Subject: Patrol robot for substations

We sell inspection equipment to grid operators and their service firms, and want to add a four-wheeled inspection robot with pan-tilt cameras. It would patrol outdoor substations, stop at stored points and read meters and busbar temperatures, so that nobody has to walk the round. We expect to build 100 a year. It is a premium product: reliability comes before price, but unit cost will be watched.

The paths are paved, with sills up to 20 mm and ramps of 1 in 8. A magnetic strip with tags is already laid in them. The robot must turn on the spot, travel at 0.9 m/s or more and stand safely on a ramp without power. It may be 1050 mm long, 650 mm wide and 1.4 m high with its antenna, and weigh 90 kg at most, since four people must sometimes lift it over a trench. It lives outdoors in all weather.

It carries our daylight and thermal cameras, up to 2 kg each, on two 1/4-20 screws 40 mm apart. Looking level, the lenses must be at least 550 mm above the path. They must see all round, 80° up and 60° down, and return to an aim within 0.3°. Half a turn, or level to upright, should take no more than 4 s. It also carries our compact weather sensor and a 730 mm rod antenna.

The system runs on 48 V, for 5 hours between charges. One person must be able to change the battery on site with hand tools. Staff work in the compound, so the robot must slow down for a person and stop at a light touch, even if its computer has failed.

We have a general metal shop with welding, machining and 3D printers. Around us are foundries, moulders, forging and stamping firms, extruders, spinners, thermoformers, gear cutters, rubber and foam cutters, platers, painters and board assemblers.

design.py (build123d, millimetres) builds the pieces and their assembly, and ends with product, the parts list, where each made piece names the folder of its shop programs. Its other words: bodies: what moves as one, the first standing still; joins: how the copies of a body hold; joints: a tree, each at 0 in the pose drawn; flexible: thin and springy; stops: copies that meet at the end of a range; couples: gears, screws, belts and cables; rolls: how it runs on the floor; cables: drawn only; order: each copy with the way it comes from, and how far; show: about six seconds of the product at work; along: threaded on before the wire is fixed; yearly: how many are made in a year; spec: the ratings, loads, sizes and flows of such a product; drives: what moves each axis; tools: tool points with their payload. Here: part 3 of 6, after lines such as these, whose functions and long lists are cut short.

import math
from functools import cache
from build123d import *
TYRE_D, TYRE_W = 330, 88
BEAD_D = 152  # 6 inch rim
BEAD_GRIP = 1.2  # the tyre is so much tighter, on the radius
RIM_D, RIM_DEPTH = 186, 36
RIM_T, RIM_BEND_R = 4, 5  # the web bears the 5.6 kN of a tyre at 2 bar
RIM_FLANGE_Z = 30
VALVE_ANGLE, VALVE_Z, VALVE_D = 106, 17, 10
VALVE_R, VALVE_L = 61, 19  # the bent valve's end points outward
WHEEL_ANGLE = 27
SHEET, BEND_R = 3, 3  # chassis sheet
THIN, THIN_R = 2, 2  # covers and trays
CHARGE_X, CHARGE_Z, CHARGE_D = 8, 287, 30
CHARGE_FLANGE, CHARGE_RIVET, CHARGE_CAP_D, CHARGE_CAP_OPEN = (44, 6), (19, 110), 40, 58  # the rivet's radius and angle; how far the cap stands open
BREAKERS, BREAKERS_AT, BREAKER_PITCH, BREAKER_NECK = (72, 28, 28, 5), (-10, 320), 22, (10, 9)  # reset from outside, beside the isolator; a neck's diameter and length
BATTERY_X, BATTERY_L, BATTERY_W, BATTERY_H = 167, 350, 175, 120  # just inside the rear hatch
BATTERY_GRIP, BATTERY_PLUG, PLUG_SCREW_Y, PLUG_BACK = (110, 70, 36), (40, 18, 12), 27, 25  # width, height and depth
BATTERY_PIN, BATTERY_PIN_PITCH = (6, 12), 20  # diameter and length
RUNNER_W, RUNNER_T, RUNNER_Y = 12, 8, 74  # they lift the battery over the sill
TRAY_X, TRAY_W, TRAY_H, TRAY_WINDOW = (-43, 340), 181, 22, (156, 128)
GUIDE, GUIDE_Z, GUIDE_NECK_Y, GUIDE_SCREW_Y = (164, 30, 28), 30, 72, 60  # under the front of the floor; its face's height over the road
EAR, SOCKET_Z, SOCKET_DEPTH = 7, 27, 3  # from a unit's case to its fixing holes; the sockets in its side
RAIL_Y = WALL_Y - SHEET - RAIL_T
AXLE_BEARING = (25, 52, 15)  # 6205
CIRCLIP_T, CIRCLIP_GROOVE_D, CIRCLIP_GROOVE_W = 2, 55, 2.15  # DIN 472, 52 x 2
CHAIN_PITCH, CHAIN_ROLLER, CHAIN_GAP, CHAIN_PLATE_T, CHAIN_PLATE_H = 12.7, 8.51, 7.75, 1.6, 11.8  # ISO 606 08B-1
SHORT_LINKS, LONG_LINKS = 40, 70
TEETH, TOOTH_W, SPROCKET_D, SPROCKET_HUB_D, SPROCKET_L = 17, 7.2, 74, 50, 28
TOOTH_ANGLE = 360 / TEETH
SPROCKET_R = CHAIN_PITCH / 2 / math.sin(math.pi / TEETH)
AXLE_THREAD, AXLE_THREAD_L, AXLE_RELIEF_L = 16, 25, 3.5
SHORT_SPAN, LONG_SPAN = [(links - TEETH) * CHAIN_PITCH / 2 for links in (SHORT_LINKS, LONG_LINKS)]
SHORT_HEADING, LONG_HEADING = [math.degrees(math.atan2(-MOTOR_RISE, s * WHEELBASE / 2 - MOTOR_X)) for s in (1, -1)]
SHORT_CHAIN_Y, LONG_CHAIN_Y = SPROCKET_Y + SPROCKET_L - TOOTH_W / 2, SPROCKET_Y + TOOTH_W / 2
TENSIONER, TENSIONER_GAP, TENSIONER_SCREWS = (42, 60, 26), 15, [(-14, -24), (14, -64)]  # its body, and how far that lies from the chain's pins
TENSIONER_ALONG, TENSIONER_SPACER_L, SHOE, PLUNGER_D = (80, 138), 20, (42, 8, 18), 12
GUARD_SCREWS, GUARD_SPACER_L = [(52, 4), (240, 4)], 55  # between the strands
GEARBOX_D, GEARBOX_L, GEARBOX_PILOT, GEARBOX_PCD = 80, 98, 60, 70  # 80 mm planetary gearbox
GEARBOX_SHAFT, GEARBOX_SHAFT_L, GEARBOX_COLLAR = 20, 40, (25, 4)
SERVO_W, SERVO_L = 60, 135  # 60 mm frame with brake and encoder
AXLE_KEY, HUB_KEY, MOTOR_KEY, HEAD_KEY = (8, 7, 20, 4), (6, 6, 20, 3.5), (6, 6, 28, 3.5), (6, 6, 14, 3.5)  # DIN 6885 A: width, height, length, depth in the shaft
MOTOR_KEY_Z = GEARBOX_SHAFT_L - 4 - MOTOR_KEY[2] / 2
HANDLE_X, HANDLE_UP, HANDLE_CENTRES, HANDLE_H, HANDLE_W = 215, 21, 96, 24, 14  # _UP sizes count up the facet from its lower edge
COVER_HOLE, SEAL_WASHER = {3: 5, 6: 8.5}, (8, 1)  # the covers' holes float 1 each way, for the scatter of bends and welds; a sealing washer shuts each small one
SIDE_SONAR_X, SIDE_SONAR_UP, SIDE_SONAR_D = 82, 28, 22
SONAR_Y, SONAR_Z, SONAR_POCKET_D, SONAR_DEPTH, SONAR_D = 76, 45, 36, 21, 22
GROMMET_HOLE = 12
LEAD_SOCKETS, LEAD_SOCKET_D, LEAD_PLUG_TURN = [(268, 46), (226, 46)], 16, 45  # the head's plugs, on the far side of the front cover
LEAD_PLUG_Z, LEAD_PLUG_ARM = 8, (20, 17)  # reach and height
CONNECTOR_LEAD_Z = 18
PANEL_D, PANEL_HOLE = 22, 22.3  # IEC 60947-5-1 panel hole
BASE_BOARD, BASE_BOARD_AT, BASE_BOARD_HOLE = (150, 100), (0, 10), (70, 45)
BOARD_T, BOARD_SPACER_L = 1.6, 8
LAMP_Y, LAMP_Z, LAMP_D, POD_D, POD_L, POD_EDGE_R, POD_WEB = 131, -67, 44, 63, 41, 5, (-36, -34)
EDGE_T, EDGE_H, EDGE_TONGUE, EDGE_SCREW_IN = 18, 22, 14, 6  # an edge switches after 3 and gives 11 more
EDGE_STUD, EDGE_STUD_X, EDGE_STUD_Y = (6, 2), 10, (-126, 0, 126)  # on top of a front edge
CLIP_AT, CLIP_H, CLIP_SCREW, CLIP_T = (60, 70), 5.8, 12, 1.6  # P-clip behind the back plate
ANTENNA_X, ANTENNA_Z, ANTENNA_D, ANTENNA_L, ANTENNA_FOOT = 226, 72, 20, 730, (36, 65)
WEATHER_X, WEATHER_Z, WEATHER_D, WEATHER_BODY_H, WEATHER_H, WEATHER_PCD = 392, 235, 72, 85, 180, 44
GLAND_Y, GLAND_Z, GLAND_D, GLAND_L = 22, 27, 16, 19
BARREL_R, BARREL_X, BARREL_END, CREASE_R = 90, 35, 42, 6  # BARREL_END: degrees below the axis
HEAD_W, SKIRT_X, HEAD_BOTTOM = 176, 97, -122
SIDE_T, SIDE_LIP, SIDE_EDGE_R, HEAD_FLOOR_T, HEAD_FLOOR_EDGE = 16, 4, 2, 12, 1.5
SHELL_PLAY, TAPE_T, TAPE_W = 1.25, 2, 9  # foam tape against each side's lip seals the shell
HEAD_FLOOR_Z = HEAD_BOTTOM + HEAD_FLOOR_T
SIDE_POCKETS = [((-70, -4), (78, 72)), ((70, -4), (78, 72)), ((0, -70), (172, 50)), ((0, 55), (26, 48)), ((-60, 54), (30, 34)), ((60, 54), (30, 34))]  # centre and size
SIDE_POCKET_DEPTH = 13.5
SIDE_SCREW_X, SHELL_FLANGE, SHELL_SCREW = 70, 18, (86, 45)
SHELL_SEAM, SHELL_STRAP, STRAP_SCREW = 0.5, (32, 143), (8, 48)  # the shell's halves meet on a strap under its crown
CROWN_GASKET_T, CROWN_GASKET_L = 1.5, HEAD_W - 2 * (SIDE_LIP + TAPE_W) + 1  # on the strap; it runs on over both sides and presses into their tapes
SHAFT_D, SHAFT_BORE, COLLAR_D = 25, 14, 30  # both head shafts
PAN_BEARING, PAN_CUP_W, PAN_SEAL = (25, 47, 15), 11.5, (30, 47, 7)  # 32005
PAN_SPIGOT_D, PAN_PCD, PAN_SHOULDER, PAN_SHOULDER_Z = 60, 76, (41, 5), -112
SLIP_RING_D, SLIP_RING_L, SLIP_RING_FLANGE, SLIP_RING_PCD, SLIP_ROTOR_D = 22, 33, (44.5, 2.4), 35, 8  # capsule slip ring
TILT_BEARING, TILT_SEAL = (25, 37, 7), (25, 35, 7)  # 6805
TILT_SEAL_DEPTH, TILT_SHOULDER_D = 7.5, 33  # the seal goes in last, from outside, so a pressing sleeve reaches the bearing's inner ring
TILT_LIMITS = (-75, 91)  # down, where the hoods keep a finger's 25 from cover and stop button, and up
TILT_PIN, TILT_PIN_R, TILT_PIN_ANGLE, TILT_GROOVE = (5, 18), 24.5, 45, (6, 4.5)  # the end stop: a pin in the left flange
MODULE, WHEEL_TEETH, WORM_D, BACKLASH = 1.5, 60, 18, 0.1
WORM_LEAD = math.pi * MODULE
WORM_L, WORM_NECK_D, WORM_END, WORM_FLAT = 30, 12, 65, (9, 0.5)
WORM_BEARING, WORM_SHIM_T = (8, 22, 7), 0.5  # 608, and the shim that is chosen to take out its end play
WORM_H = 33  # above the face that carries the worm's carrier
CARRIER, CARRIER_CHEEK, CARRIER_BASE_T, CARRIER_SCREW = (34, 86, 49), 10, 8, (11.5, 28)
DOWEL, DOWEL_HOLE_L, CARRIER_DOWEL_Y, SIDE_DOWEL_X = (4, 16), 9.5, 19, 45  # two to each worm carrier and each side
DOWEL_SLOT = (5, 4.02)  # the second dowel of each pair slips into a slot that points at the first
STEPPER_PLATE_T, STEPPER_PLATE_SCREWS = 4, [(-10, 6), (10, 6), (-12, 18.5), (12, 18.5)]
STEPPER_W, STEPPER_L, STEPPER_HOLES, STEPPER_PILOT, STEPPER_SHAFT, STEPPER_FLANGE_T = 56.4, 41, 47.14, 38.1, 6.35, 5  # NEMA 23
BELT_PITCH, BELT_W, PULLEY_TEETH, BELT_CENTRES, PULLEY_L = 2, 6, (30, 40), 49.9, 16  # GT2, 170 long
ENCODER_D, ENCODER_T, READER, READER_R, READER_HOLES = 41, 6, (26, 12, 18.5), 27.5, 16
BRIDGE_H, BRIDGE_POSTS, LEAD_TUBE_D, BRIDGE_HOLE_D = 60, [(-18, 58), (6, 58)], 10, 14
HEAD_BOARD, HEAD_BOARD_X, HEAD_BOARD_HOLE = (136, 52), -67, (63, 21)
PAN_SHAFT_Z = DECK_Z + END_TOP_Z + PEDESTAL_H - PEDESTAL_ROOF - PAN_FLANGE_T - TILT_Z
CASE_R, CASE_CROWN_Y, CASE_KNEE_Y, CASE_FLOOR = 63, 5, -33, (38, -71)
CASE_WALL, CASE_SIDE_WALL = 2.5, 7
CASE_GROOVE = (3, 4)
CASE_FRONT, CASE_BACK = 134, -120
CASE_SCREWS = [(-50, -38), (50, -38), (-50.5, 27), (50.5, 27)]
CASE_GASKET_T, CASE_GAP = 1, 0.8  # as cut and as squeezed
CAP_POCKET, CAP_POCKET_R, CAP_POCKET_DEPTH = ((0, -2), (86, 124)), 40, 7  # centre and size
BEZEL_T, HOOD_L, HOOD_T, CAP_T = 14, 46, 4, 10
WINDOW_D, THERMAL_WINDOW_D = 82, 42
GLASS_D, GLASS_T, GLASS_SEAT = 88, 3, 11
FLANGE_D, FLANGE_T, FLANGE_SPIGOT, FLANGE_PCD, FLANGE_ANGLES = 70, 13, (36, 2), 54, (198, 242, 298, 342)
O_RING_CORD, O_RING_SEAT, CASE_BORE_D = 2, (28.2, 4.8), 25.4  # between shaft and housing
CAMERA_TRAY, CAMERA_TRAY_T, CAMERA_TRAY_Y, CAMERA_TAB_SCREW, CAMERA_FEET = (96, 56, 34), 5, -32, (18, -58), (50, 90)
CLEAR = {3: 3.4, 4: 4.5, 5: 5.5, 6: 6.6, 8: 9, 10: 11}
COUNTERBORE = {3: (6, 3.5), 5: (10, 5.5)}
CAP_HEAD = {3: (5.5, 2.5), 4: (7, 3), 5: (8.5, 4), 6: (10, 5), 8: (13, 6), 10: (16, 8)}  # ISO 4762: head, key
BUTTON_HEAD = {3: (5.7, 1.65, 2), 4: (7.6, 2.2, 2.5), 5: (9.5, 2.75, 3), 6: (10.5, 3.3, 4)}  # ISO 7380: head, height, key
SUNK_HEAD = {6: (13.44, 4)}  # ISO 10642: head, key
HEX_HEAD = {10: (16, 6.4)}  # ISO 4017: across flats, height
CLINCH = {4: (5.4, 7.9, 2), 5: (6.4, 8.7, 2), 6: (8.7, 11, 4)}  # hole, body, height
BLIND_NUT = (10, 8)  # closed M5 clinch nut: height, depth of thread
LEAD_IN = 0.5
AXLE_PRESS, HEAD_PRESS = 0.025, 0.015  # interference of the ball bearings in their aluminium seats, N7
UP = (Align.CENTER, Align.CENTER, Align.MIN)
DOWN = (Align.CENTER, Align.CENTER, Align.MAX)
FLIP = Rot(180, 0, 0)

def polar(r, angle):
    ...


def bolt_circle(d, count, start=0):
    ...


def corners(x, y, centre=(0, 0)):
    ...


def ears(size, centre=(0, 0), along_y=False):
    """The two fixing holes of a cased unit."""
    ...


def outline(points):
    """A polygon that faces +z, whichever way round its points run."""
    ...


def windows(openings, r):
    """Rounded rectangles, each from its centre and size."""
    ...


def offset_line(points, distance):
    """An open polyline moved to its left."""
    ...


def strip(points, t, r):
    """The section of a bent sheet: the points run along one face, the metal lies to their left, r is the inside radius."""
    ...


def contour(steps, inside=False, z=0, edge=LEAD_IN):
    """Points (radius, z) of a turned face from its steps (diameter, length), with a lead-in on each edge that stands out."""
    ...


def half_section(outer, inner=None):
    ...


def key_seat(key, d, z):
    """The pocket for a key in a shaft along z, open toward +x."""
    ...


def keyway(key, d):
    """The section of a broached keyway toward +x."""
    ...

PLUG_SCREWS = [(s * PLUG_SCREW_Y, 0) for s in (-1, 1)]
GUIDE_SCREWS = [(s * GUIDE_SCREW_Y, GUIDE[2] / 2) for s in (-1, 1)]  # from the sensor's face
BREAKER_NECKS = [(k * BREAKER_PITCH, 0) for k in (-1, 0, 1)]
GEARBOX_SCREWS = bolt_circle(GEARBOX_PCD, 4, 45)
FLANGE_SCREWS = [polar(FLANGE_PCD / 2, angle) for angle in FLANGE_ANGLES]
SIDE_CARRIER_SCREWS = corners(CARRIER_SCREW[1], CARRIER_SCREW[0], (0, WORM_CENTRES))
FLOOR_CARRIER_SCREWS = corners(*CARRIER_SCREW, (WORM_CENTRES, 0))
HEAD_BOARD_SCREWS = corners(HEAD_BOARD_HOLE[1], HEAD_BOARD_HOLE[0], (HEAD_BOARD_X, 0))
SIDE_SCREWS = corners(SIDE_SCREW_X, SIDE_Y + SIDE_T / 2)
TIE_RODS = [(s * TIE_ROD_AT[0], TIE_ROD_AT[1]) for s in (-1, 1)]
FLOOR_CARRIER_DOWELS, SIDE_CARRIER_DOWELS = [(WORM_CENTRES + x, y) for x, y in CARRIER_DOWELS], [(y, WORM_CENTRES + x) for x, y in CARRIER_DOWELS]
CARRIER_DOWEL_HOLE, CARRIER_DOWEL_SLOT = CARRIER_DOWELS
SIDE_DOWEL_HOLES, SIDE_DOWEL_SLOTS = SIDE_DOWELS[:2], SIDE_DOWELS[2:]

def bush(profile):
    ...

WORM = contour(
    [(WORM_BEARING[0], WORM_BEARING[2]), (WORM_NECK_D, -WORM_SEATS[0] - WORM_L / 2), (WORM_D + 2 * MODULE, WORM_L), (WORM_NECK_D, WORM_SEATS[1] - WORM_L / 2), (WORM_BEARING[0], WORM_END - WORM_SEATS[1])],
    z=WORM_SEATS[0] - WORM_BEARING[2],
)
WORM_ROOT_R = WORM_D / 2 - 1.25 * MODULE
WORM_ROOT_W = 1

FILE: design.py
def make_worm():  # single start, right hand
    tip, flank = WORM_D / 2 + MODULE + 0.2, math.tan(math.radians(20))
    wide = WORM_ROOT_W / 2 + (tip - WORM_ROOT_R) * flank
    with BuildPart(mode=Mode.PRIVATE) as turn:
        gap = Plane.XZ * outline([(WORM_ROOT_R, -WORM_ROOT_W / 2), (tip, -wide), (tip, wide), (WORM_ROOT_R, WORM_ROOT_W / 2)])
        sweep(gap, Edge.make_helix(WORM_LEAD, WORM_LEAD, WORM_D / 2), is_frenet=True)
    with BuildPart() as worm:
        revolve(half_section(WORM), Axis.Z, 360)
        for k in range(-4, 4):
            add(Pos(0, 0, k * WORM_LEAD) * turn.part, mode=Mode.SUBTRACT, clean=False)
        with Locations((WORM_BEARING[0] / 2 - WORM_FLAT[1], 0, WORM_END)):  # for the pulley's set screw
            Box(2, WORM_BEARING[0], WORM_FLAT[0], align=(Align.MIN, Align.CENTER, Align.MAX), mode=Mode.SUBTRACT)
    return worm.part


CARRIER_TAP_L, CARRIER_BORE_D, CARRIER_BORE_L = 10, WORM_BEARING[1] - HEAD_PRESS, CARRIER[1] - 3 + WORM_SHIM_T


def make_worm_carrier():
    with BuildPart() as carrier:
        Box(*CARRIER, align=UP)
        with Locations((0, 0, CARRIER_BASE_T)):
            Box(CARRIER[0], CARRIER[1] - 2 * CARRIER_CHEEK, CARRIER[2], align=UP, mode=Mode.SUBTRACT)
        with Locations(*corners(*CARRIER_SCREW)):
            Hole(CLEAR[4] / 2)
        with Locations(CARRIER_DOWEL_HOLE):
            Hole(DOWEL[0] / 2)
        with BuildSketch():
            with Locations(CARRIER_DOWEL_SLOT):
                SlotOverall(*DOWEL_SLOT, rotation=90)
        extrude(amount=CARRIER_BASE_T, mode=Mode.SUBTRACT)
        end = Pos(0, CARRIER[1] / 2) * Rot(-90, 0, 0)
        with Locations(end * Pos(0, -WORM_H)):
            CounterSinkHole(CARRIER_BORE_D / 2, CARRIER_BORE_D / 2 + LEAD_IN, CARRIER_BORE_L, 90)
            Hole(18 / 2)
        with Locations(*[end * Pos(x, -z) for x, z in STEPPER_PLATE_SCREWS]):
            Hole(4 / 2, CARRIER_TAP_L)
    return carrier.part


STEPPER_H = WORM_H + BELT_CENTRES
STEPPER_SCREWS = corners(STEPPER_HOLES / 2, STEPPER_HOLES / 2, (0, STEPPER_H))


def make_stepper_plate():
    w, low = STEPPER_W / 2 + 1, STEPPER_H - STEPPER_W / 2 - 1
    with BuildPart() as plate:
        with BuildSketch() as flat:
            half = [(CARRIER[0] / 2 + 2, 0.5), (CARRIER[0] / 2 + 2, low - 10), (w, low), (w, low + 2 * w)]
            add(outline(half + [(-x, y) for x, y in half[::-1]]))
            fillet(flat.vertices(), 2)
            with Locations((0, STEPPER_H)):
                Circle(STEPPER_PILOT / 2 + 0.15, mode=Mode.SUBTRACT)
            with Locations((0, WORM_H)):  # its rim keeps the bearing in
                Circle(18 / 2, mode=Mode.SUBTRACT)
            with Locations(*STEPPER_PLATE_SCREWS):  # wide, to tighten the belt
                Circle(5 / 2, mode=Mode.SUBTRACT)
            with Locations(*STEPPER_SCREWS):
                Circle(4 / 2, mode=Mode.SUBTRACT)
        extrude(amount=STEPPER_PLATE_T)
    return plate.part


def head_profile(inset, bottom):
    """The head's body from the side, drawn in from its outer face: a barrel over a straight skirt."""
    r, crease, skirt = BARREL_R - inset, CREASE_R + inset, SKIRT_X - inset
    normal = Vector(polar(1, -BARREL_END))
    barrel_end = Vector(BARREL_X, 0) + normal * r
    centre_x = skirt + crease
    centre = Vector(centre_x, (r + crease - (centre_x - BARREL_X) * normal.X) / normal.Y)  # of the crease
    with BuildSketch() as profile:
        with BuildLine():
            Polyline((0, bottom), (skirt, bottom), (skirt, centre.Y))
            RadiusArc((skirt, centre.Y), centre - normal * crease, crease)
            Line(centre - normal * crease, barrel_end)
            ThreePointArc(barrel_end, (BARREL_X + r, 0), (BARREL_X, r))
            Line((BARREL_X, r), (0, r))
            mirror(about=Plane.YZ)
        make_face()
    return profile.sketch


SHELL_HALF = HEAD_W / 2 - SIDE_LIP - 0.1
SHELL_SCREWS = corners(*SHELL_SCREW)
HEAD_TAP_L, FLOOR_TAP_L, SIDE_TAP_L, SIDE_BORE_D = 8, 9.5, 12, TILT_BEARING[1] - HEAD_PRESS
READER_SCREWS = [(s * READER_HOLES / 2, READER_R) for s in (-1, 1)]


def make_head_shell():
    """Front or rear half: it draws off along x, with sides and cameras in place."""
    with BuildPart() as shell:
        with BuildSketch(Plane.XZ) as section:
            add(head_profile(0, HEAD_BOTTOM - THIN))
            add(head_profile(THIN, HEAD_BOTTOM), mode=Mode.SUBTRACT)
            with Locations((0, HEAD_BOTTOM)):  # the skirt turns in under the floor
                Rectangle(2 * (SKIRT_X - SHELL_FLANGE), 4 * THIN, mode=Mode.SUBTRACT)
            fillet(section.vertices().sort_by_distance((SKIRT_X, HEAD_BOTTOM - THIN))[0], THIN + THIN_R)
            fillet(section.vertices().sort_by_distance((SKIRT_X - THIN, HEAD_BOTTOM))[0], THIN_R)
        extrude(amount=SHELL_HALF, both=True)
        split(bisect_by=Plane.YZ.offset(SHELL_SEAM / 2))
        with Locations(*[(x, y, HEAD_BOTTOM) for x, y in SHELL_SCREWS[2:]]):
            Hole(CLEAR[4] / 2, THIN)
        with Locations(*[(x, y, BARREL_R) for x, y in corners(*STRAP_SCREW)[2:]]):
            Hole(CLEAR[3] / 2, THIN)
    return shell.part


def shell_strip(length, t, hole_d):
    with BuildPart() as part:
        with BuildSketch():
            RectangleRounded(SHELL_STRAP[0], length, 2)
            with Locations(*corners(*STRAP_SCREW)):
                Circle(hole_d / 2, mode=Mode.SUBTRACT)
        extrude(amount=t)
    return part.part


def make_shell_strap():
    return shell_strip(SHELL_STRAP[1], SHEET, 3)

def make_shell_gasket():
    return shell_strip(CROWN_GASKET_L, CROWN_GASKET_T, CLEAR[3])


def side_pockets():
    return windows(SIDE_POCKETS, 12)


def stop_arc():
    """The middle of a groove whose ends meet the pin of the tilt flange."""
    (low, high), play = TILT_LIMITS, math.degrees((TILT_GROOVE[0] - TILT_PIN[0]) / 2 / TILT_PIN_R)
    with BuildLine() as arc:
        CenterArc((0, 0), TILT_PIN_R, 90 + TILT_PIN_ANGLE - high + play, high - low - 2 * play)
    return arc.edge()


def stop_groove():
    with BuildSketch() as groove:
        SlotArc(stop_arc(), TILT_GROOVE[0])
    return groove.sketch


SIDE_FOOT_TAPS, SIDE_FOOT_DOWELS = [[Location((s * x, HEAD_FLOOR_Z, SIDE_T / 2), (90, 0, 0)) for s in (-1, 1)] for x in (SIDE_SCREW_X, SIDE_DOWEL_X)]


def make_head_side():
    """Its inner face lies on z = 0."""
    with BuildPart() as side:
        extrude(head_profile(THIN + SHELL_PLAY, HEAD_FLOOR_Z), SIDE_T - SIDE_LIP, dir=(0, 0, 1))
        extrude(Pos(0, 0, SIDE_T - SIDE_LIP) * head_profile(0, HEAD_FLOOR_Z), SIDE_LIP, dir=(0, 0, 1))
        fillet(side.edges().group_by(Axis.Z)[-1].filter_by_position(Axis.Y, HEAD_FLOOR_Z + 1, BARREL_R + 1), SIDE_EDGE_R)
        extrude(side_pockets(), SIDE_POCKET_DEPTH, mode=Mode.SUBTRACT)
        with Locations(FLIP):  # the bearing's seat and its shoulder
            CounterSinkHole(SIDE_BORE_D / 2, SIDE_BORE_D / 2 + LEAD_IN, TILT_BEARING[2], 90)
            Hole(TILT_SHOULDER_D / 2)
        with Locations((0, 0, SIDE_T)):  # the seal's seat, behind the tilt flange
            CounterSinkHole(TILT_SEAL[1] / 2, TILT_SEAL[1] / 2 + LEAD_IN, TILT_SEAL_DEPTH, 90)
        with Locations(*[Pos(*at) * FLIP for at in SIDE_CARRIER_SCREWS]):
            Hole(4 / 2, SIDE_TAP_L)
        with Locations(*[Pos(x, -y) * FLIP for x, y in READER_SCREWS]):
            Hole(3 / 2, HEAD_TAP_L)
        with Locations(*TIE_RODS):
            Hole(CLEAR[5] / 2)
        with Locations(*SIDE_FOOT_TAPS):
            Hole(5 / 2, SIDE_TAP_L)
        with Locations(*SIDE_FOOT_DOWELS, *[Pos(*at) * FLIP for at in SIDE_CARRIER_DOWELS]):
            Hole(DOWEL[0] / 2, DOWEL_HOLE_L)
        extrude(Pos(0, 0, SIDE_T) * stop_groove(), TILT_GROOVE[1], dir=(0, 0, -1), mode=Mode.SUBTRACT)
    return side.part


def make_head_floor():
    with BuildPart() as floor:
        Box(2 * (SKIRT_X - THIN), HEAD_W, HEAD_FLOOR_T, align=UP)
        chamfer(floor.edges().filter_by(Axis.Y).group_by(Axis.Z)[0], HEAD_FLOOR_EDGE)
        with Locations(FLIP):
            CounterSinkHole(PAN_SPIGOT_D / 2, PAN_SPIGOT_D / 2 + LEAD_IN, counter_sink_angle=90)
        with Locations(*bolt_circle(PAN_PCD, 4, 45), *SIDE_SCREWS):
            Hole(CLEAR[5] / 2)
        with Locations(*[(x, y, HEAD_FLOOR_T) for x, y in FLOOR_CARRIER_SCREWS + BRIDGE_POSTS], *[Pos(*at) * FLIP for at in SHELL_SCREWS]):
            Hole(4 / 2, FLOOR_TAP_L)
        with Locations(*[(x, y, HEAD_FLOOR_T) for x, y in HEAD_BOARD_SCREWS]):
            Hole(3 / 2, HEAD_TAP_L)
        with Locations(*[(x, y, HEAD_FLOOR_T) for x, y in FLOOR_CARRIER_DOWELS]):
            Hole(DOWEL[0] / 2, DOWEL_HOLE_L)
        with Locations(*SIDE_DOWEL_HOLES):
            Hole(DOWEL[0] / 2)
        with BuildSketch():
            with Locations(*SIDE_DOWEL_SLOTS):
                SlotOverall(*DOWEL_SLOT)
        extrude(amount=HEAD_FLOOR_T, mode=Mode.SUBTRACT)
    return floor.part


def make_pan_bridge():  # carries the pan encoder's reader and turns the slip ring
    (x0, y), (x1, _) = BRIDGE_POSTS
    with BuildPart() as bridge:
        with BuildSketch() as flat:
            Polygon((-12, -12), (14, -12), (14, y + 8), (x0 - 8, y + 8), (x0 - 8, y - 12), align=None)
            fillet(flat.vertices(), 4)
            Circle(BRIDGE_HOLE_D / 2, mode=Mode.SUBTRACT)
            with Locations(*BRIDGE_POSTS):
                Circle(CLEAR[4] / 2, mode=Mode.SUBTRACT)
            with Locations(*READER_SCREWS):
                Circle(3 / 2, mode=Mode.SUBTRACT)
        extrude(amount=SHEET)
    return bridge.part


LEAD_TUBE_L = HEAD_FLOOR_Z + BRIDGE_H + SHEET + 3 - (PAN_SHAFT_Z + 1)


def make_lead_tube():
    with BuildPart() as tube:
        Cylinder(LEAD_TUBE_D / 2, LEAD_TUBE_L, align=UP)
        Hole(SLIP_ROTOR_D / 2)
    return tube.part


# ---- Camera housings
def case_profile(inset=0):
    """A round crown on straight sides and a bevelled floor."""
    r = CASE_R - inset
    low = offset_line([(-CASE_R, CASE_CROWN_Y), (-CASE_R, CASE_KNEE_Y), (-CASE_FLOOR[0], CASE_FLOOR[1]), CASE_FLOOR, (CASE_R, CASE_KNEE_Y), (CASE_R, CASE_CROWN_Y)], inset)
    with BuildSketch() as profile:
        with BuildLine():
            Polyline(*low)
            ThreePointArc((r, CASE_CROWN_Y), (0, CASE_CROWN_Y + r), (-r, CASE_CROWN_Y))
        make_face()
        fillet(profile.vertices().filter_by_position(Axis.Y, -100, CASE_KNEE_Y + 5), 3)
    return profile.sketch


def case_room():
    """The hollow of the extrusion, with a thick wall and two screw lands on each side."""
    wall = CASE_R - CASE_SIDE_WALL
    land = [(CASE_R, -52), (45.5, -41), (45.5, -35), (wall, -29), (wall, 20), (46, 23.5), (46, 30.5), (CASE_R, 38)]
    with BuildSketch() as room:
        add(case_profile(CASE_WALL))
        add([outline(land), outline([(-x, y) for x, y in land])], mode=Mode.SUBTRACT)
        fillet(room.vertices().filter_by_position(Axis.Y, -59, 60), 2)
    return room.sketch


def case_section():
    with BuildSketch() as section:
        add(case_profile())
        add(case_room(), mode=Mode.SUBTRACT)
        with Locations(*[(s * CASE_R, CASE_CROWN_Y - CASE_GROOVE[1] / 2) for s in (-1, 1)]):
            Rectangle(2 * CASE_GROOVE[0], CASE_GROOVE[1], mode=Mode.SUBTRACT)
    return section.sketch


CASE_TAP_L = 11
FLANGE_SEAT = [(CASE_BORE_D, CASE_SIDE_WALL + 0.5), O_RING_SEAT, (FLANGE_SPIGOT[0], FLANGE_SPIGOT[1] + 0.2)]  # diameter and depth


def camera_housing(side):
    """side: the way along x on which the tilt flange lies."""
    with BuildPart() as housing:
        extrude(Pos(0, 0, CASE_BACK) * case_section(), CASE_FRONT - CASE_BACK, dir=(0, 0, 1))
        with Locations(*[Pos(x, y, CASE_FRONT) for x, y in CASE_SCREWS], *[Pos(x, y, CASE_BACK) * FLIP for x, y in CASE_SCREWS]):
            Hole(3 / 2, CASE_TAP_L)
        with Locations(Location((side * CASE_R, 0, 0), (0, side * 90, 0))):  # the flange's seat
            for d, depth in FLANGE_SEAT:
                Hole(d / 2, depth)
            with Locations(*FLANGE_SCREWS):
                Hole(5 / 2, CASE_SIDE_WALL + 0.5)
    return housing.part


def make_left_camera_housing():
    return camera_housing(-1)


def make_right_camera_housing():
    return camera_housing(1)


HOOD_ANGLE = math.degrees(math.atan2(HOOD_L, CASE_CROWN_Y + CASE_R - CASE_KNEE_Y))
CAMERA_TAB_SCREWS, BEZEL_TAP_L = [(s * CAMERA_TAB_SCREW[0], CAMERA_TAB_SCREW[1]) for s in (-1, 1)], 10


def make_bezel():
    with BuildPart() as bezel:
        extrude(case_profile(), BEZEL_T + HOOD_L, dir=(0, 0, 1))
        with BuildSketch(Plane.YZ):  # the hood's slant
            Polygon((2 * CASE_FLOOR[1], BEZEL_T), (CASE_KNEE_Y, BEZEL_T), (CASE_CROWN_Y + CASE_R, BEZEL_T + HOOD_L), (CASE_CROWN_Y + CASE_R, 2 * HOOD_L), (2 * CASE_FLOOR[1], 2 * HOOD_L), align=None)
        extrude(amount=CASE_R, both=True, mode=Mode.SUBTRACT)
        with BuildSketch(Plane.XY.offset(BEZEL_T)):
            with Locations((0, CASE_CROWN_Y - CASE_R)):
                SlotCenterToCenter(2 * CASE_R, 2 * (CASE_R - HOOD_T), rotation=90)
        extrude(amount=HOOD_L, mode=Mode.SUBTRACT)
        with Locations(FLIP):
            CounterBoreHole(WINDOW_D / 2, GLASS_D / 2 + 0.2, GLASS_SEAT)
        with Locations(*[(x, y, BEZEL_T) for x, y in CASE_SCREWS]):
            CounterBoreHole(CLEAR[3] / 2, COUNTERBORE[3][0] / 2, COUNTERBORE[3][1], BEZEL_T)
        with Locations(*[Pos(*at) * FLIP for at in CAMERA_TAB_SCREWS]):
            Hole(4 / 2, BEZEL_TAP_L)
    return bezel.part


CAP_EDGE = 2


def cap_pocket():
    return windows([CAP_POCKET], CAP_POCKET_R)


def make_rear_cap():
    with BuildPart() as cap:
        extrude(case_profile(), CAP_T, dir=(0, 0, 1))
        chamfer(cap.edges().group_by(Axis.Z)[-1], CAP_EDGE)
        extrude(cap_pocket(), CAP_POCKET_DEPTH, mode=Mode.SUBTRACT)
        with Locations(*[(x, y, CAP_T) for x, y in CASE_SCREWS]):
            CounterBoreHole(CLEAR[3] / 2, COUNTERBORE[3][0] / 2, COUNTERBORE[3][1])
    return cap.part


def make_housing_gasket():
    with BuildPart() as gasket:
        with BuildSketch():
            add(case_profile())
            add(case_room(), mode=Mode.SUBTRACT)
            with Locations(*CASE_SCREWS):
                Circle(CLEAR[3] / 2, mode=Mode.SUBTRACT)
        extrude(amount=CASE_GASKET_T)
    return gasket.part


def make_camera_tray():  # a short, thick shelf; x runs back from the bezel
    length, width, tab = CAMERA_TRAY
    with BuildPart() as tray:
        with BuildSketch(Plane.XZ):
            add(strip([(length, 0), (0, 0), (0, -tab)], CAMERA_TRAY_T, 1.5 * CAMERA_TRAY_T))
        extrude(amount=width / 2, both=True)
        with BuildSketch(Plane.YZ):
            with Locations(*[(x, y - CAMERA_TRAY_Y) for x, y in CAMERA_TAB_SCREWS]):
                Circle(CLEAR[4] / 2)
        extrude(amount=CAMERA_TRAY_T, mode=Mode.SUBTRACT)
        with Locations(*[(CASE_FRONT + CASE_GAP - z, 0) for z in CAMERA_FEET]):  # for the camera's two 1/4-20 screws
            Hole(CLEAR[6] / 2)
    return tray.part


def board(size, hole):
    with BuildPart() as blank:
        Box(*size, BOARD_T, align=UP)
        with Locations(*corners(*hole)):
            Hole(3.2 / 2)
    return blank.part


def make_base_board():
    return board(BASE_BOARD, BASE_BOARD_HOLE)


def make_head_board():
    return board(HEAD_BOARD, HEAD_BOARD_HOLE)


# ---- Bought parts
def ring(bore, outside, length):
    with BuildPart() as part:
        Cylinder(outside / 2, length, align=UP)
        Hole(bore / 2)
    return part.part


def hexagon(across_flats, z=0):
    with BuildSketch(Plane.XY.offset(z)) as sketch:
        RegularPolygon(across_flats / 2, 6, major_radius=False)
    return sketch.sketch


def shank(d, length):
    return [(0, -length), (0.38 * d, -length), (d / 2, 0.12 * d - length), (d / 2, 0)]


@cache
def cap_screw(d, length):
    head, key = CAP_HEAD[d]
    with BuildPart() as screw:
        revolve(Plane.XZ * outline(shank(d, length) + [(head / 2, 0), (head / 2, 0.9 * d), (head / 2 - 0.1 * d, d), (0, d)]), Axis.Z)
        extrude(hexagon(key, d), -0.55 * d, mode=Mode.SUBTRACT)
    return screw.part


@cache
def button_screw(d, length):
    head, high, key = BUTTON_HEAD[d]
    with BuildPart() as screw:
        revolve(Plane.XZ * outline(shank(d, length) + [(head / 2, 0), (head / 2, 0.15 * high), (0.43 * head, 0.55 * high), (0.28 * head, high), (0, high)]), Axis.Z)
        extrude(hexagon(key, high), -0.6 * high, mode=Mode.SUBTRACT)
    return screw.part


@cache
def sealing_screw(d, length):
    """Its captive washer bears on z = 0."""
    with BuildPart() as screw:
        Cylinder(SEAL_WASHER[0] / 2, SEAL_WASHER[1], align=UP)
        with Locations((0, 0, SEAL_WASHER[1])):
            add(button_screw(d, length))
    return screw.part


def sunk_screw(d, length):
    head, key = SUNK_HEAD[d]
    with BuildPart() as screw:
        revolve(Plane.XZ * outline(shank(d, length)[:-1] + [(d / 2, (d - head) / 2), (head / 2, 0), (0, 0)]), Axis.Z)
        extrude(hexagon(key), -0.5 * d, mode=Mode.SUBTRACT)
    return screw.part


def hex_bolt(d, length):
    flats, high = HEX_HEAD[d]
    with BuildPart() as bolt:
        revolve(Plane.XZ * outline(shank(d, length) + [(0, 0)]), Axis.Z)
        extrude(hexagon(flats), high)
    return bolt.part


def set_screw(d, length):
    with BuildPart() as screw:
        revolve(Plane.XZ * outline(shank(d, length) + [(0, 0)]), Axis.Z)
        extrude(hexagon(d / 2), -0.5 * d, mode=Mode.SUBTRACT)
    return screw.part


def hex_nut(d, across_flats, high):
    with BuildPart() as nut:
        revolve(half_section(contour([(1.15 * across_flats, high)], edge=min(0.07 * across_flats, high / 4))), Axis.Z)
        extrude(hexagon(across_flats), high, mode=Mode.INTERSECT)
        Hole(d / 2)
    return nut.part


def make_hub_nut():
    high = 14.8
    with BuildPart() as nut:
        add(hex_nut(AXLE_THREAD, 24, high))
        with Locations((0, 0, high)):  # the nylon ring's collar
            Cone(11.3, 9.6, 4.8, align=UP)
        Hole(AXLE_THREAD / 2)
    return nut.part


def make_guard_spacer():
    with BuildPart() as spacer:
        revolve(Plane.XZ * outline(shank(5, 8) + [(0, 0)]), Axis.Z)
        extrude(hexagon(8), GUARD_SPACER_L)
        with Locations((0, 0, GUARD_SPACER_L)):
            Hole(5 / 2, 12)
    return spacer.part


@cache
def clinch_nut(d):
    hole, body, high = CLINCH[d]
    with BuildPart() as nut:
        Cylinder(body / 2, high, align=UP)
        Cylinder(hole / 2, 0.9, align=DOWN)
        Hole(d / 2)
    return nut.part


def make_blind_nut():
    hole, body, _ = CLINCH[5]
    with BuildPart() as nut:
        Cylinder(body / 2, BLIND_NUT[0], align=UP)
        Cylinder(hole / 2, 0.9, align=DOWN)
        with Locations(FLIP):
            Hole(5 / 2, BLIND_NUT[1])
    return nut.part


def race(bore, outside, width):
    return bush((contour([(outside, width)], edge=0.3), contour([(bore, width)], True, edge=0.3)))


def inner_ring(size):
    return race(size[0], size[0] + 0.32 * (size[1] - size[0]), size[2])


def outer_ring(size):
    return race(size[0] + 0.32 * (size[1] - size[0]) + 0.1, size[1], size[2])


def make_taper_cone():
    d, _, width = PAN_BEARING
    return bush(([(18.5, 0), (21.4, 3), (19, width - 1), (17, width)], contour([(d, width)], True)))


def make_taper_cup():
    _, d, width = PAN_BEARING
    return bush((contour([(d, PAN_CUP_W)], z=width - PAN_CUP_W), [(21.35, width - PAN_CUP_W), (18.85, width)]))


def shaft_seal(size):
    """The air side lies on z = 0."""
    r, outside, w = size[0] / 2, size[1] / 2, size[2]
    with BuildPart() as seal:
        revolve(Plane.XZ * outline([(r + 1, 0), (outside - 0.4, 0), (outside, 0.6), (outside, w), (outside - 1.4, w), (outside - 1.4, 2), (r + 2.2, 2), (r + 2.2, w - 0.5), (r + 1.4, w - 0.5), (r, w - 2), (r + 1, 2)]), Axis.Z)
    return seal.part


def make_circlip():
    with BuildPart() as clip:
        with BuildSketch():
            Circle(CIRCLIP_GROOVE_D / 2)
            with Locations((0, -0.8)):
                Circle(CIRCLIP_GROOVE_D / 2 - 3.9, mode=Mode.SUBTRACT)
            Rectangle(12, CIRCLIP_GROOVE_D, align=(Align.CENTER, Align.MAX), mode=Mode.SUBTRACT)
        extrude(amount=CIRCLIP_T)
    return clip.part


def parallel_key(key):
    """It lies along z and stands on x = 0."""
    with BuildPart() as part:
        with BuildSketch(Plane.YZ):
            SlotOverall(key[2] - 0.1, key[0], rotation=90)
        extrude(amount=key[1])
    return part.part


def make_tyre():
    r, w, bead, shoulder = TYRE_D / 2, TYRE_W / 2, BEAD_D / 2 - BEAD_GRIP, RIM_D / 2
    with BuildPart() as tyre:
        with BuildSketch(Plane.XZ):
            with BuildLine():  # half the casing: bead, side wall, shoulder and tread
                Polyline((bead, 0), (bead, 23), (bead + 6, RIM_FLANGE_Z - 1), (shoulder - 2, RIM_FLANGE_Z + 1), (shoulder + 2, RIM_DEPTH))
                ThreePointArc((shoulder + 2, RIM_DEPTH), (r - 44, w), (r - 20, w - 4))
                ThreePointArc((r - 20, w - 4), (r - 10, w - 11), (r - 4, w - 22))
                ThreePointArc((r - 4, w - 22), (r - 1, 11), (r, 0))
                Line((r, 0), (bead, 0))
            make_face()
            with Locations((r - 2, 6), (r - 4, 17), (r - 7.5, 27), (r - 14, 35)):  # grooves between the ribs
                Rectangle(8, 2.4, mode=Mode.SUBTRACT)
            with Locations((r - 32, w - 0.6)):  # the side wall's moulded line
                Circle(1.2, mode=Mode.SUBTRACT)
            mirror(about=Plane.XZ)
            with Locations(((r + bead) / 2 - 2, 0)):  # the air
                Ellipse((r - bead) / 2 - 9, w - 8, mode=Mode.SUBTRACT)
        revolve(axis=Axis.Z)
        with Locations(Rot(0, 0, -VALVE_ANGLE) * Location((bead + 1, 0, -VALVE_Z), (0, -90, 0))):  # the rim tape's plug in the inner half's valve hole
            Cylinder(VALVE_D / 2 - 0.5, RIM_T + 1, align=UP)
        with Locations(Rot(0, 0, VALVE_ANGLE) * Location((bead + 1, 0, VALVE_Z), (0, -90, 0))):  # the bent valve, through the outer half
            Cylinder(VALVE_D / 2 - 0.5, bead - VALVE_R + 6, align=UP)
        with Locations((*polar(VALVE_R, VALVE_ANGLE), VALVE_Z)):
            Cylinder(7.7 / 2, VALVE_L, align=UP)  # 8V1 thread
    return tyre.part


def sprocket_teeth():
    """A gap lies on +x."""
    seat, tip = CHAIN_ROLLER / 2 + 0.1, SPROCKET_D / 2
    mouth = [(SPROCKET_R - seat * math.cos(math.radians(65)), s * seat * math.sin(math.radians(65))) for s in (-1, 1)]
    tips = [polar(tip, s * (TOOTH_ANGLE / 2 - 1)) for s in (-1, 1)]
    with BuildLine() as gap:
        Line(tips[0], mouth[0])
        ThreePointArc(mouth[0], (SPROCKET_R - seat, 0), mouth[1])
        Polyline(mouth[1], tips[1], polar(tip, TOOTH_ANGLE / 2 + 1))
    return Face(Wire([edge.rotate(Axis.Z, k * TOOTH_ANGLE) for k in range(TEETH) for edge in gap.edges()]))


def sprocket(rows, bore, key):
    with BuildPart() as part:
        Cylinder(SPROCKET_HUB_D / 2, SPROCKET_L, align=UP)
        for z in rows:
            extrude(Pos(0, 0, z) * sprocket_teeth(), TOOTH_W, dir=(0, 0, 1))
        Hole(bore / 2)
        extrude(keyway(key, bore), SPROCKET_L, mode=Mode.SUBTRACT)
    return part.part


def make_axle_sprocket():
    return sprocket([0], AXLE_BEARING[0], AXLE_KEY)


def make_motor_sprocket():
    return sprocket([0, SPROCKET_L - TOOTH_W], GEARBOX_SHAFT, MOTOR_KEY)


MOTOR_ANGLE = WHEEL_ANGLE + TOOTH_ANGLE / 2


def chain(links, span, heading):
    """Round the motor's sprocket at the origin and an axle's at x = span."""
    straight, wrap, pins = span / CHAIN_PITCH, TEETH / 2, []
    for k in range(links):
        s = (k - (MOTOR_ANGLE - heading - 90) % TOOTH_ANGLE / TOOTH_ANGLE) % links
        back = s >= straight + wrap
        s -= back * (straight + wrap)
        at = Vector(s * CHAIN_PITCH, SPROCKET_R) if s < straight else Vector(span, 0) + Vector(polar(SPROCKET_R, 90 - (s - straight) * TOOTH_ANGLE))
        pins.append(Vector(span, 0) - at if back else at)
    plates = [Location((a + b) / 2, (0, 0, math.degrees(math.atan2(b.Y - a.Y, b.X - a.X)))) for a, b in zip(pins, pins[1:] + pins[:1])]
    with BuildPart() as loop:
        for first, z in ((0, CHAIN_GAP / 2), (1, CHAIN_GAP / 2 + CHAIN_PLATE_T + 0.2)):  # inner and outer plates
            for low in (z, -z - CHAIN_PLATE_T):
                with BuildSketch(Plane.XY.offset(low)):
                    with Locations(*plates[first::2]):
                        SlotCenterToCenter(CHAIN_PITCH, CHAIN_PLATE_H - 0.6)
                extrude(amount=CHAIN_PLATE_T, clean=False)
        with Locations(*pins):
            Cylinder(CHAIN_ROLLER / 2, CHAIN_GAP + 2 * CHAIN_PLATE_T + 0.4)
    return loop.part


def make_short_chain():
    return chain(SHORT_LINKS, SHORT_SPAN, SHORT_HEADING)


def make_long_chain():
    return chain(LONG_LINKS, LONG_SPAN, LONG_HEADING)


PLUNGER = Location((0, -TENSIONER_GAP, SHORT_CHAIN_Y - RAIL_Y), (-90, 0, 0))


def make_tensioner():
    """Its back lies on z = 0, the chain's pins on y = 0."""
    with BuildPart() as body:
        with BuildSketch():
            with Locations((0, -TENSIONER_GAP)):
                RectangleRounded(*TENSIONER[:2], 8, align=(Align.CENTER, Align.MAX))
            with Locations(*TENSIONER_SCREWS):
                Circle(CLEAR[6] / 2, mode=Mode.SUBTRACT)
        extrude(amount=-TENSIONER[2])
        with Locations(PLUNGER):
            Hole(PLUNGER_D / 2 + 0.05, TENSIONER[1] - 2)
    return body.part


def make_tensioner_shoe():
    length, high, width = SHOE
    with BuildPart() as shoe:
        with BuildSketch(Plane.XY.offset(PLUNGER.position.Z)):
            with BuildLine():
                crown, base = 0.2 - CHAIN_PLATE_H / 2, 0.2 - CHAIN_PLATE_H / 2 - high
                ThreePointArc((length / 2, base + 2), (0, crown), (-length / 2, base + 2))
                Polyline((-length / 2, base + 2), (-length / 2, base), (length / 2, base), (length / 2, base + 2))
            make_face()
        extrude(amount=width / 2, both=True)
        with Locations(PLUNGER * Pos(0, 0, 2)):
            Cylinder(PLUNGER_D / 2, TENSIONER[1], align=DOWN)
    return shoe.part


SERVO_PLUGS = (-GEARBOX_L - 37, -GEARBOX_L - SERVO_L + 18)


def make_gearbox():
    with BuildPart() as gearbox:
        Cylinder(GEARBOX_D / 2, GEARBOX_L - 28, align=DOWN)
        Cylinder(GEARBOX_PILOT / 2 - 0.01, 3, align=UP)
        with BuildSketch(Plane.XY.offset(-GEARBOX_L)):
            RectangleRounded(SERVO_W + 10, SERVO_W + 10, 8)
        extrude(amount=28)
        Cylinder(GEARBOX_COLLAR[0] / 2 + 0.05, 60, mode=Mode.SUBTRACT)
        with Locations(*GEARBOX_SCREWS):
            Hole(6 / 2, 12)
    return gearbox.part


def make_gearbox_shaft():
    with BuildPart() as shaft:
        revolve(half_section(contour([(GEARBOX_COLLAR[0], 30 + GEARBOX_COLLAR[1]), (GEARBOX_SHAFT, GEARBOX_SHAFT_L - GEARBOX_COLLAR[1])], z=-30)), Axis.Z)
        add(key_seat(MOTOR_KEY, GEARBOX_SHAFT, MOTOR_KEY_Z), mode=Mode.SUBTRACT)
        with Locations((0, 0, GEARBOX_SHAFT_L)):
            Hole(6 / 2, 16)
    return shaft.part


def make_servo_motor():
    with BuildPart() as motor:
        with BuildSketch(Plane.XY.offset(-GEARBOX_L)) as frame:
            Rectangle(SERVO_W, SERVO_W)
            chamfer(frame.vertices(), 7)
        extrude(amount=32 - SERVO_L)
        with Locations((0, 0, -GEARBOX_L - SERVO_L)):  # encoder
            Cylinder(SERVO_W / 2 - 2, 32, align=UP)
        with Locations(*[(-SERVO_W / 2, 0, z) for z in SERVO_PLUGS]):
            Box(32, 18, 20)
    return motor.part


def sockets(size, on_top):
    """The floors of a cased unit's sockets, z outward."""
    length, width, height, count = size
    row = [(k - (count - 1) / 2) * (length - 12) / count for k in range(count)]
    return [Pos(x, 0, height - SOCKET_DEPTH) if on_top else Location((x, width / 2 - SOCKET_DEPTH, SOCKET_Z), (-90, 0, 0)) for x in row]


def cased_unit(size, on_top=False, fins=0):
    """A case on a foot with two ears along x."""
    length, width, height, _ = size
    with BuildPart() as unit:
        with BuildSketch():
            RectangleRounded(length + 2 * EAR + 12, min(width, 40), 3)
            with Locations(*ears(size)):
                Circle(CLEAR[5] / 2, mode=Mode.SUBTRACT)
        extrude(amount=THIN)
        with BuildSketch():
            RectangleRounded(length, width, 3)
        extrude(amount=height)
        if fins:
            with Locations(*[(0, s * (width / 2 - 5 - 6 * k), height) for s in (-1, 1) for k in range(fins)]):
                Box(length, 3, 6, mode=Mode.SUBTRACT)
        with Locations(*sockets(size, on_top)):
            Box(11, 9, SOCKET_DEPTH, align=UP, mode=Mode.SUBTRACT)
    return unit.part


def make_guide_sensor():
    """Its face lies on z = 0, and its front on x = 0."""
    length, width, height = GUIDE
    with BuildPart() as sensor:
        with BuildSketch():
            RectangleRounded(width, length, 3, align=(Align.MAX, Align.CENTER))
        extrude(amount=height)
        with Locations((-width / 2, GUIDE_NECK_Y, height)):
            Cylinder(GROMMET_HOLE / 2, SOCKET_DEPTH, align=UP)
        with Locations(Plane.YZ), Locations(*GUIDE_SCREWS):
            Hole(5 / 2, 9)
    return sensor.part


def make_breaker_block():
    """Its necks pass the wall under z = 0."""
    with BuildPart() as block:
        with BuildSketch():
            RectangleRounded(*BREAKERS[:2], 3)
        extrude(amount=BREAKERS[2])
        with Locations(*BREAKER_NECKS):
            Cylinder(BREAKER_NECK[0] / 2, BREAKER_NECK[1], align=DOWN)
        with Locations(*sockets(BREAKERS, True)):
            Box(11, 9, SOCKET_DEPTH, align=UP, mode=Mode.SUBTRACT)
    return block.part


def make_breaker_boot():
    d, length = BREAKER_NECK
    with BuildPart() as boot:
        Cylinder(d / 2 + 2, 2 * length, align=UP)
        fillet(boot.edges().group_by(Axis.Z)[-1], 4)
        extrude(hexagon(16), length - SHEET)
        Cylinder(d / 2, length, align=UP, mode=Mode.SUBTRACT)
    return boot.part


def make_battery():
    front, rear = [Plane((s * BATTERY_L / 2, 0, BATTERY_H / 2), x_dir=(0, s, 0), z_dir=(s, 0, 0)).location for s in (-1, 1)]
    with BuildPart() as battery:
        Box(BATTERY_L, BATTERY_W, BATTERY_H, align=UP)
        fillet(battery.edges(), 6)
        with Locations(front):  # its contacts lie sunk in a socket
            Box(2 * PLUG_SCREW_Y + 10, BATTERY_PLUG[1] + 8, 3, align=DOWN, mode=Mode.SUBTRACT)
            Box(*[size + 1 for size in BATTERY_PLUG], align=DOWN, mode=Mode.SUBTRACT)
            with GridLocations(BATTERY_PIN_PITCH, 0, 2, 1):
                Hole(BATTERY_PIN[0] / 2, BATTERY_PLUG[2] + BATTERY_PIN[1] + 1)
        with Locations(rear):  # a handle across a recess
            Box(*BATTERY_GRIP, align=DOWN, mode=Mode.SUBTRACT)
            with Locations((0, 0, -7)):
                Cylinder(6, BATTERY_GRIP[0], rotation=(0, 90, 0))
    return battery.part


def make_battery_plug():
    width, high, reach = BATTERY_PLUG
    with BuildPart() as plug:
        with BuildSketch(Plane.XY.offset(PLUG_BACK)):
            RectangleRounded(width, high, 3)
        extrude(amount=-PLUG_BACK - SHEET - reach)
        chamfer(plug.edges().group_by(Axis.Z)[0], 2)
        with GridLocations(BATTERY_PIN_PITCH, 0, 2, 1):
            add(turned_unit([(BATTERY_PIN[0], BATTERY_PIN[1] + 1)], -SHEET - reach - BATTERY_PIN[1]))
        with BuildSketch():
            RectangleRounded(2 * PLUG_SCREW_Y + 10, high + 6, 3)
            with Locations(*PLUG_SCREWS):
                Circle(CLEAR[3] / 2, mode=Mode.SUBTRACT)
        extrude(amount=3)
    return plug.part


def make_battery_runner():
    with BuildPart() as runner:
        Box(TRAY_X[1] - BATTERY_X + BATTERY_L / 2, RUNNER_W, RUNNER_T, align=(Align.MAX, Align.CENTER, Align.MIN))
        chamfer(runner.edges().filter_by(Axis.Y).group_by(Axis.X)[-1].sort_by(Axis.Z)[-1], THIN)
    return runner.part


def make_handle():
    x, foot = HANDLE_CENTRES / 2, 8
    with BuildPart() as handle:
        with BuildSketch(Plane.XZ):
            with BuildLine():
                Polyline((foot - x, 0), (-x - foot, 0), (-x - foot, 6))
                Spline((-x - foot, 6), (-x + 10, HANDLE_H - 4), (0, HANDLE_H), (x - 10, HANDLE_H - 4), (x + foot, 6))
                Polyline((x + foot, 6), (x + foot, 0), (x - foot, 0))
                Spline((x - foot, 0), (x - 18, HANDLE_H - 11), (0, HANDLE_H - 7), (18 - x, HANDLE_H - 11), (foot - x, 0))
            make_face()
        extrude(amount=HANDLE_W / 2, both=True)
        fillet(handle.edges().filter_by(GeomType.BSPLINE), 2.5)
        with Locations(*[Pos(s * x, 0) * FLIP for s in (-1, 1)]):
            Hole(5 / 2, 8)
    return handle.part


def turned_unit(steps, z, bore=0):
    with BuildPart() as unit:
        revolve(half_section(contour(steps, z=z, edge=0.6)), Axis.Z)
        if bore:
            Hole(bore / 2)
    return unit.part


def make_end_sonar():
    return turned_unit([(SONAR_D, 18), (SONAR_D + 4, 2)], -18)


def make_side_sonar():
    return turned_unit([(SIDE_SONAR_D - 4, 9), (SIDE_SONAR_D + 6, 3), (SIDE_SONAR_D, 13), (SIDE_SONAR_D - 8, 1.5)], -THIN - 12)


def make_lamp():
    with BuildPart() as lamp:
        revolve(half_section([(LAMP_D / 2, -24), (LAMP_D / 2, 0), (LAMP_D / 2 + 1.5, 0), (LAMP_D / 2 + 1.5, 1.5), (LAMP_D / 2 - 2, 2), (LAMP_D / 4, 3.5)]), Axis.Z)
    return lamp.part


def make_stop_body():
    with BuildPart() as body:
        add(turned_unit([(PANEL_D - 1, 26), (PANEL_D, 14), (29.5, 11)], -40))
        with Locations((0, 0, 11)):
            Hole(9.1, 6)
    return body.part


def make_stop_head():
    with BuildPart() as head:
        with Locations((0, 0, 22)):
            Cylinder(15, 16, align=UP)
        fillet(head.edges().group_by(Axis.Z)[-1], 7)
        with Locations((0, 0, 10)):
            Cylinder(9, 12, align=UP)
    return head.part


def make_start_button():
    return turned_unit([(PANEL_D - 2, 18), (PANEL_D, 14), (36, 18), (24, 4)], -32)


def make_deck_connector():
    with BuildPart() as connector:
        add(turned_unit([(PANEL_D, 16), (28, 6), (30, 17), (20, 6)], -16))
        with PolarLocations(15.5, 12):
            with Locations((0, 0, 14.5)):
                Cylinder(1.5, 17, mode=Mode.SUBTRACT)
        with Locations((0, 0, CONNECTOR_LEAD_Z)):  # the lead's bell mouth
            Cone(3, 9, 12, align=UP, mode=Mode.SUBTRACT)
    return connector.part

def make_lead_socket():
    return turned_unit([(11, 3), (20, 3), (LEAD_SOCKET_D, LEAD_PLUG_Z), (12, 7)], -6)


def make_lead_plug():
    reach, high = LEAD_PLUG_ARM
    with BuildPart() as plug:
        add(turned_unit([(15, 10), (13, high - 3)], 0))
        with Locations(Location((0, 0, high), (0, 90, 0))):
            Cylinder(5.5, reach, align=UP)
        with Locations(FLIP):
            Hole(12 / 2, 8)
    return plug.part


def make_charging_socket():
    with BuildPart() as socket:
        add(turned_unit([(CHARGE_D, 20), CHARGE_FLANGE], -20))
        with Locations(polar(*CHARGE_RIVET)):  # the cap's rivet, on a lug
            Cylinder(5, CHARGE_FLANGE[1], align=UP)
            add(turned_unit([(4, 11), (7, 2)], 0))
        with Locations((0, 0, CHARGE_FLANGE[1])):
            Hole(12, 12)
        with PolarLocations(6, 3):  # the contacts lie sunk in the insert
            Cylinder(1.5, 16, align=DOWN, mode=Mode.SUBTRACT)
    return socket.part


def make_socket_cap():
    """It lies on the socket's face and swings about its rivet, the origin; a wave washer there keeps it where it is put."""
    reach = CHARGE_RIVET[0]
    with BuildPart() as cap:
        with BuildSketch():
            Circle(5)
            with Locations((reach, 0)):
                Circle(CHARGE_CAP_D / 2)
                Polygon((5, -15), (20, -24), (17, -7), align=None)  # thumb tab
        extrude(amount=7)
        with Locations((0, 0, 7)):
            CounterBoreHole(2.05, 3.6, 2)
    return cap.part


def switch_body(d, depth):
    with BuildPart() as body:
        add(turned_unit([(d - 1, depth - 14), (d, 14), (d + 10, 8)], -depth))
        with Locations((0, 0, 8)):
            Hole(5.05, 12)
        with Locations((0, 0, -4)):  # the key's bit lies behind a ward
            Cylinder(6.05, 2.1, align=UP, mode=Mode.SUBTRACT)
    return body.part


def switch_key(width):
    with BuildPart() as key:
        add(turned_unit([(12, 2), (10, 14)], -4))
        with BuildSketch(Plane.XZ):
            with Locations((0, 10)):
                RectangleRounded(width, 16, 4, align=(Align.CENTER, Align.MIN))
        extrude(amount=width / 10, both=True)
    return key.part


def make_gland():
    with BuildPart() as gland:
        add(turned_unit([(GLAND_D, 8), (15, 5), (21, 12), (16, GLAND_L - 17)], -8))
        extrude(hexagon(19), 3.5)
        Hole(7.6 / 2)
    return gland.part


def grommet(hole, bore, wall):
    """In a wall that lies under z = 0."""
    return turned_unit([(hole + 2, 2), (hole, wall), (hole + 4, 2)], -wall - 2, bore)


def edging(size):
    """A U-strip round a cable opening in a sheet that lies under z = 0."""
    with BuildPart() as trim:
        with BuildSketch(Plane.XY.offset(1)):
            SlotOverall(size[0] + 6, size[1] + 6)
            SlotOverall(size[0] - 2, size[1] - 2, mode=Mode.SUBTRACT)
        extrude(amount=-SHEET - 2)
        with BuildSketch():
            SlotOverall(size[0] + 8, size[1] + 8)
            SlotOverall(*size, mode=Mode.SUBTRACT)
        extrude(amount=-SHEET, mode=Mode.SUBTRACT)
    return trim.part


def cable_clip(d, count=1):
    """The first cable runs along y over the origin, and others lie beside it."""
    with BuildPart() as clip:
        with BuildSketch(Plane.XZ):
            Rectangle(CLIP_SCREW + 6, CLIP_T, align=(Align.MAX, Align.MIN))
            with Locations(*[(k * d, CLIP_H + 0.1) for k in range(count)]):
                Circle(CLIP_H)
                Circle(d / 2 + 0.1, mode=Mode.SUBTRACT)
        extrude(amount=6, both=True)
        with Locations((-CLIP_SCREW, 0)):
            Hole(5.3 / 2)
    return clip.part


def make_shell_tape():
    with BuildPart() as tape:
        with BuildSketch():
            add(head_profile(THIN + SHELL_PLAY - TAPE_T, HEAD_FLOOR_Z))
            add(head_profile(THIN + SHELL_PLAY, HEAD_FLOOR_Z - 1), mode=Mode.SUBTRACT)
        extrude(amount=TAPE_W)
    return tape.part


def make_o_ring():
    with BuildPart() as o_ring:
        Torus((SHAFT_D + O_RING_CORD) / 2, O_RING_CORD / 2)
    return o_ring.part


def safety_edge(length, screws, studs=()):
    with BuildPart() as edge:
        with BuildSketch(Plane.XZ) as section:
            Polygon((0, 2), (EDGE_T, 2), (EDGE_T, 2 - EDGE_H), (-EDGE_TONGUE, 2 - EDGE_H), (-EDGE_TONGUE, -SHEET), (0, -SHEET), align=None)
            fillet(section.vertices().group_by(Axis.X)[-1], 5)
        extrude(amount=length / 2, both=True)
        for y in studs:
            with Locations((EDGE_STUD_X, y, 2)):
                Cone(EDGE_STUD[0] / 2, EDGE_STUD[0] / 2 - 1, EDGE_STUD[1], align=UP)
        with Locations(*[(-EDGE_SCREW_IN, y, -SHEET) for y in screws]):
            Hole(3 / 2, 7)
    return edge.part


def make_antenna():
    foot, high = ANTENNA_FOOT
    with BuildPart() as antenna:
        add(turned_unit([(16, 18), (foot, high / 4), (ANTENNA_D, ANTENNA_L - high / 4)], -18))
        with Locations((0, 0, high / 4)):
            Cone(foot / 2 - 1, ANTENNA_D / 2 + 1, 3 * high / 4, align=UP)
    return antenna.part


def make_weather_sensor():
    with BuildPart() as sensor:
        Cylinder(WEATHER_D / 2, WEATHER_BODY_H, align=UP)
        fillet(sensor.edges(), 4)
        with Locations(*[Pos(*at) * FLIP for at in bolt_circle(WEATHER_PCD, 3, 60)]):
            Hole(5 / 2, 9)
        with Locations(FLIP):
            Hole(GLAND_D / 2, 9)
    return sensor.part


def make_wind_head():
    with BuildPart() as head:
        with Locations((0, 0, WEATHER_BODY_H)):
            Cylinder(WEATHER_D / 2 - 4, 20, align=UP)
            with PolarLocations(WEATHER_D / 2 - 12, 4, 15):
                Cylinder(3.5, WEATHER_H - WEATHER_BODY_H - 10, align=UP)
        with Locations((0, 0, WEATHER_H)):
            Cylinder(WEATHER_D / 2 - 2, 22, align=DOWN)
        fillet(head.edges().group_by(Axis.Z)[-1], 5)
    return head.part
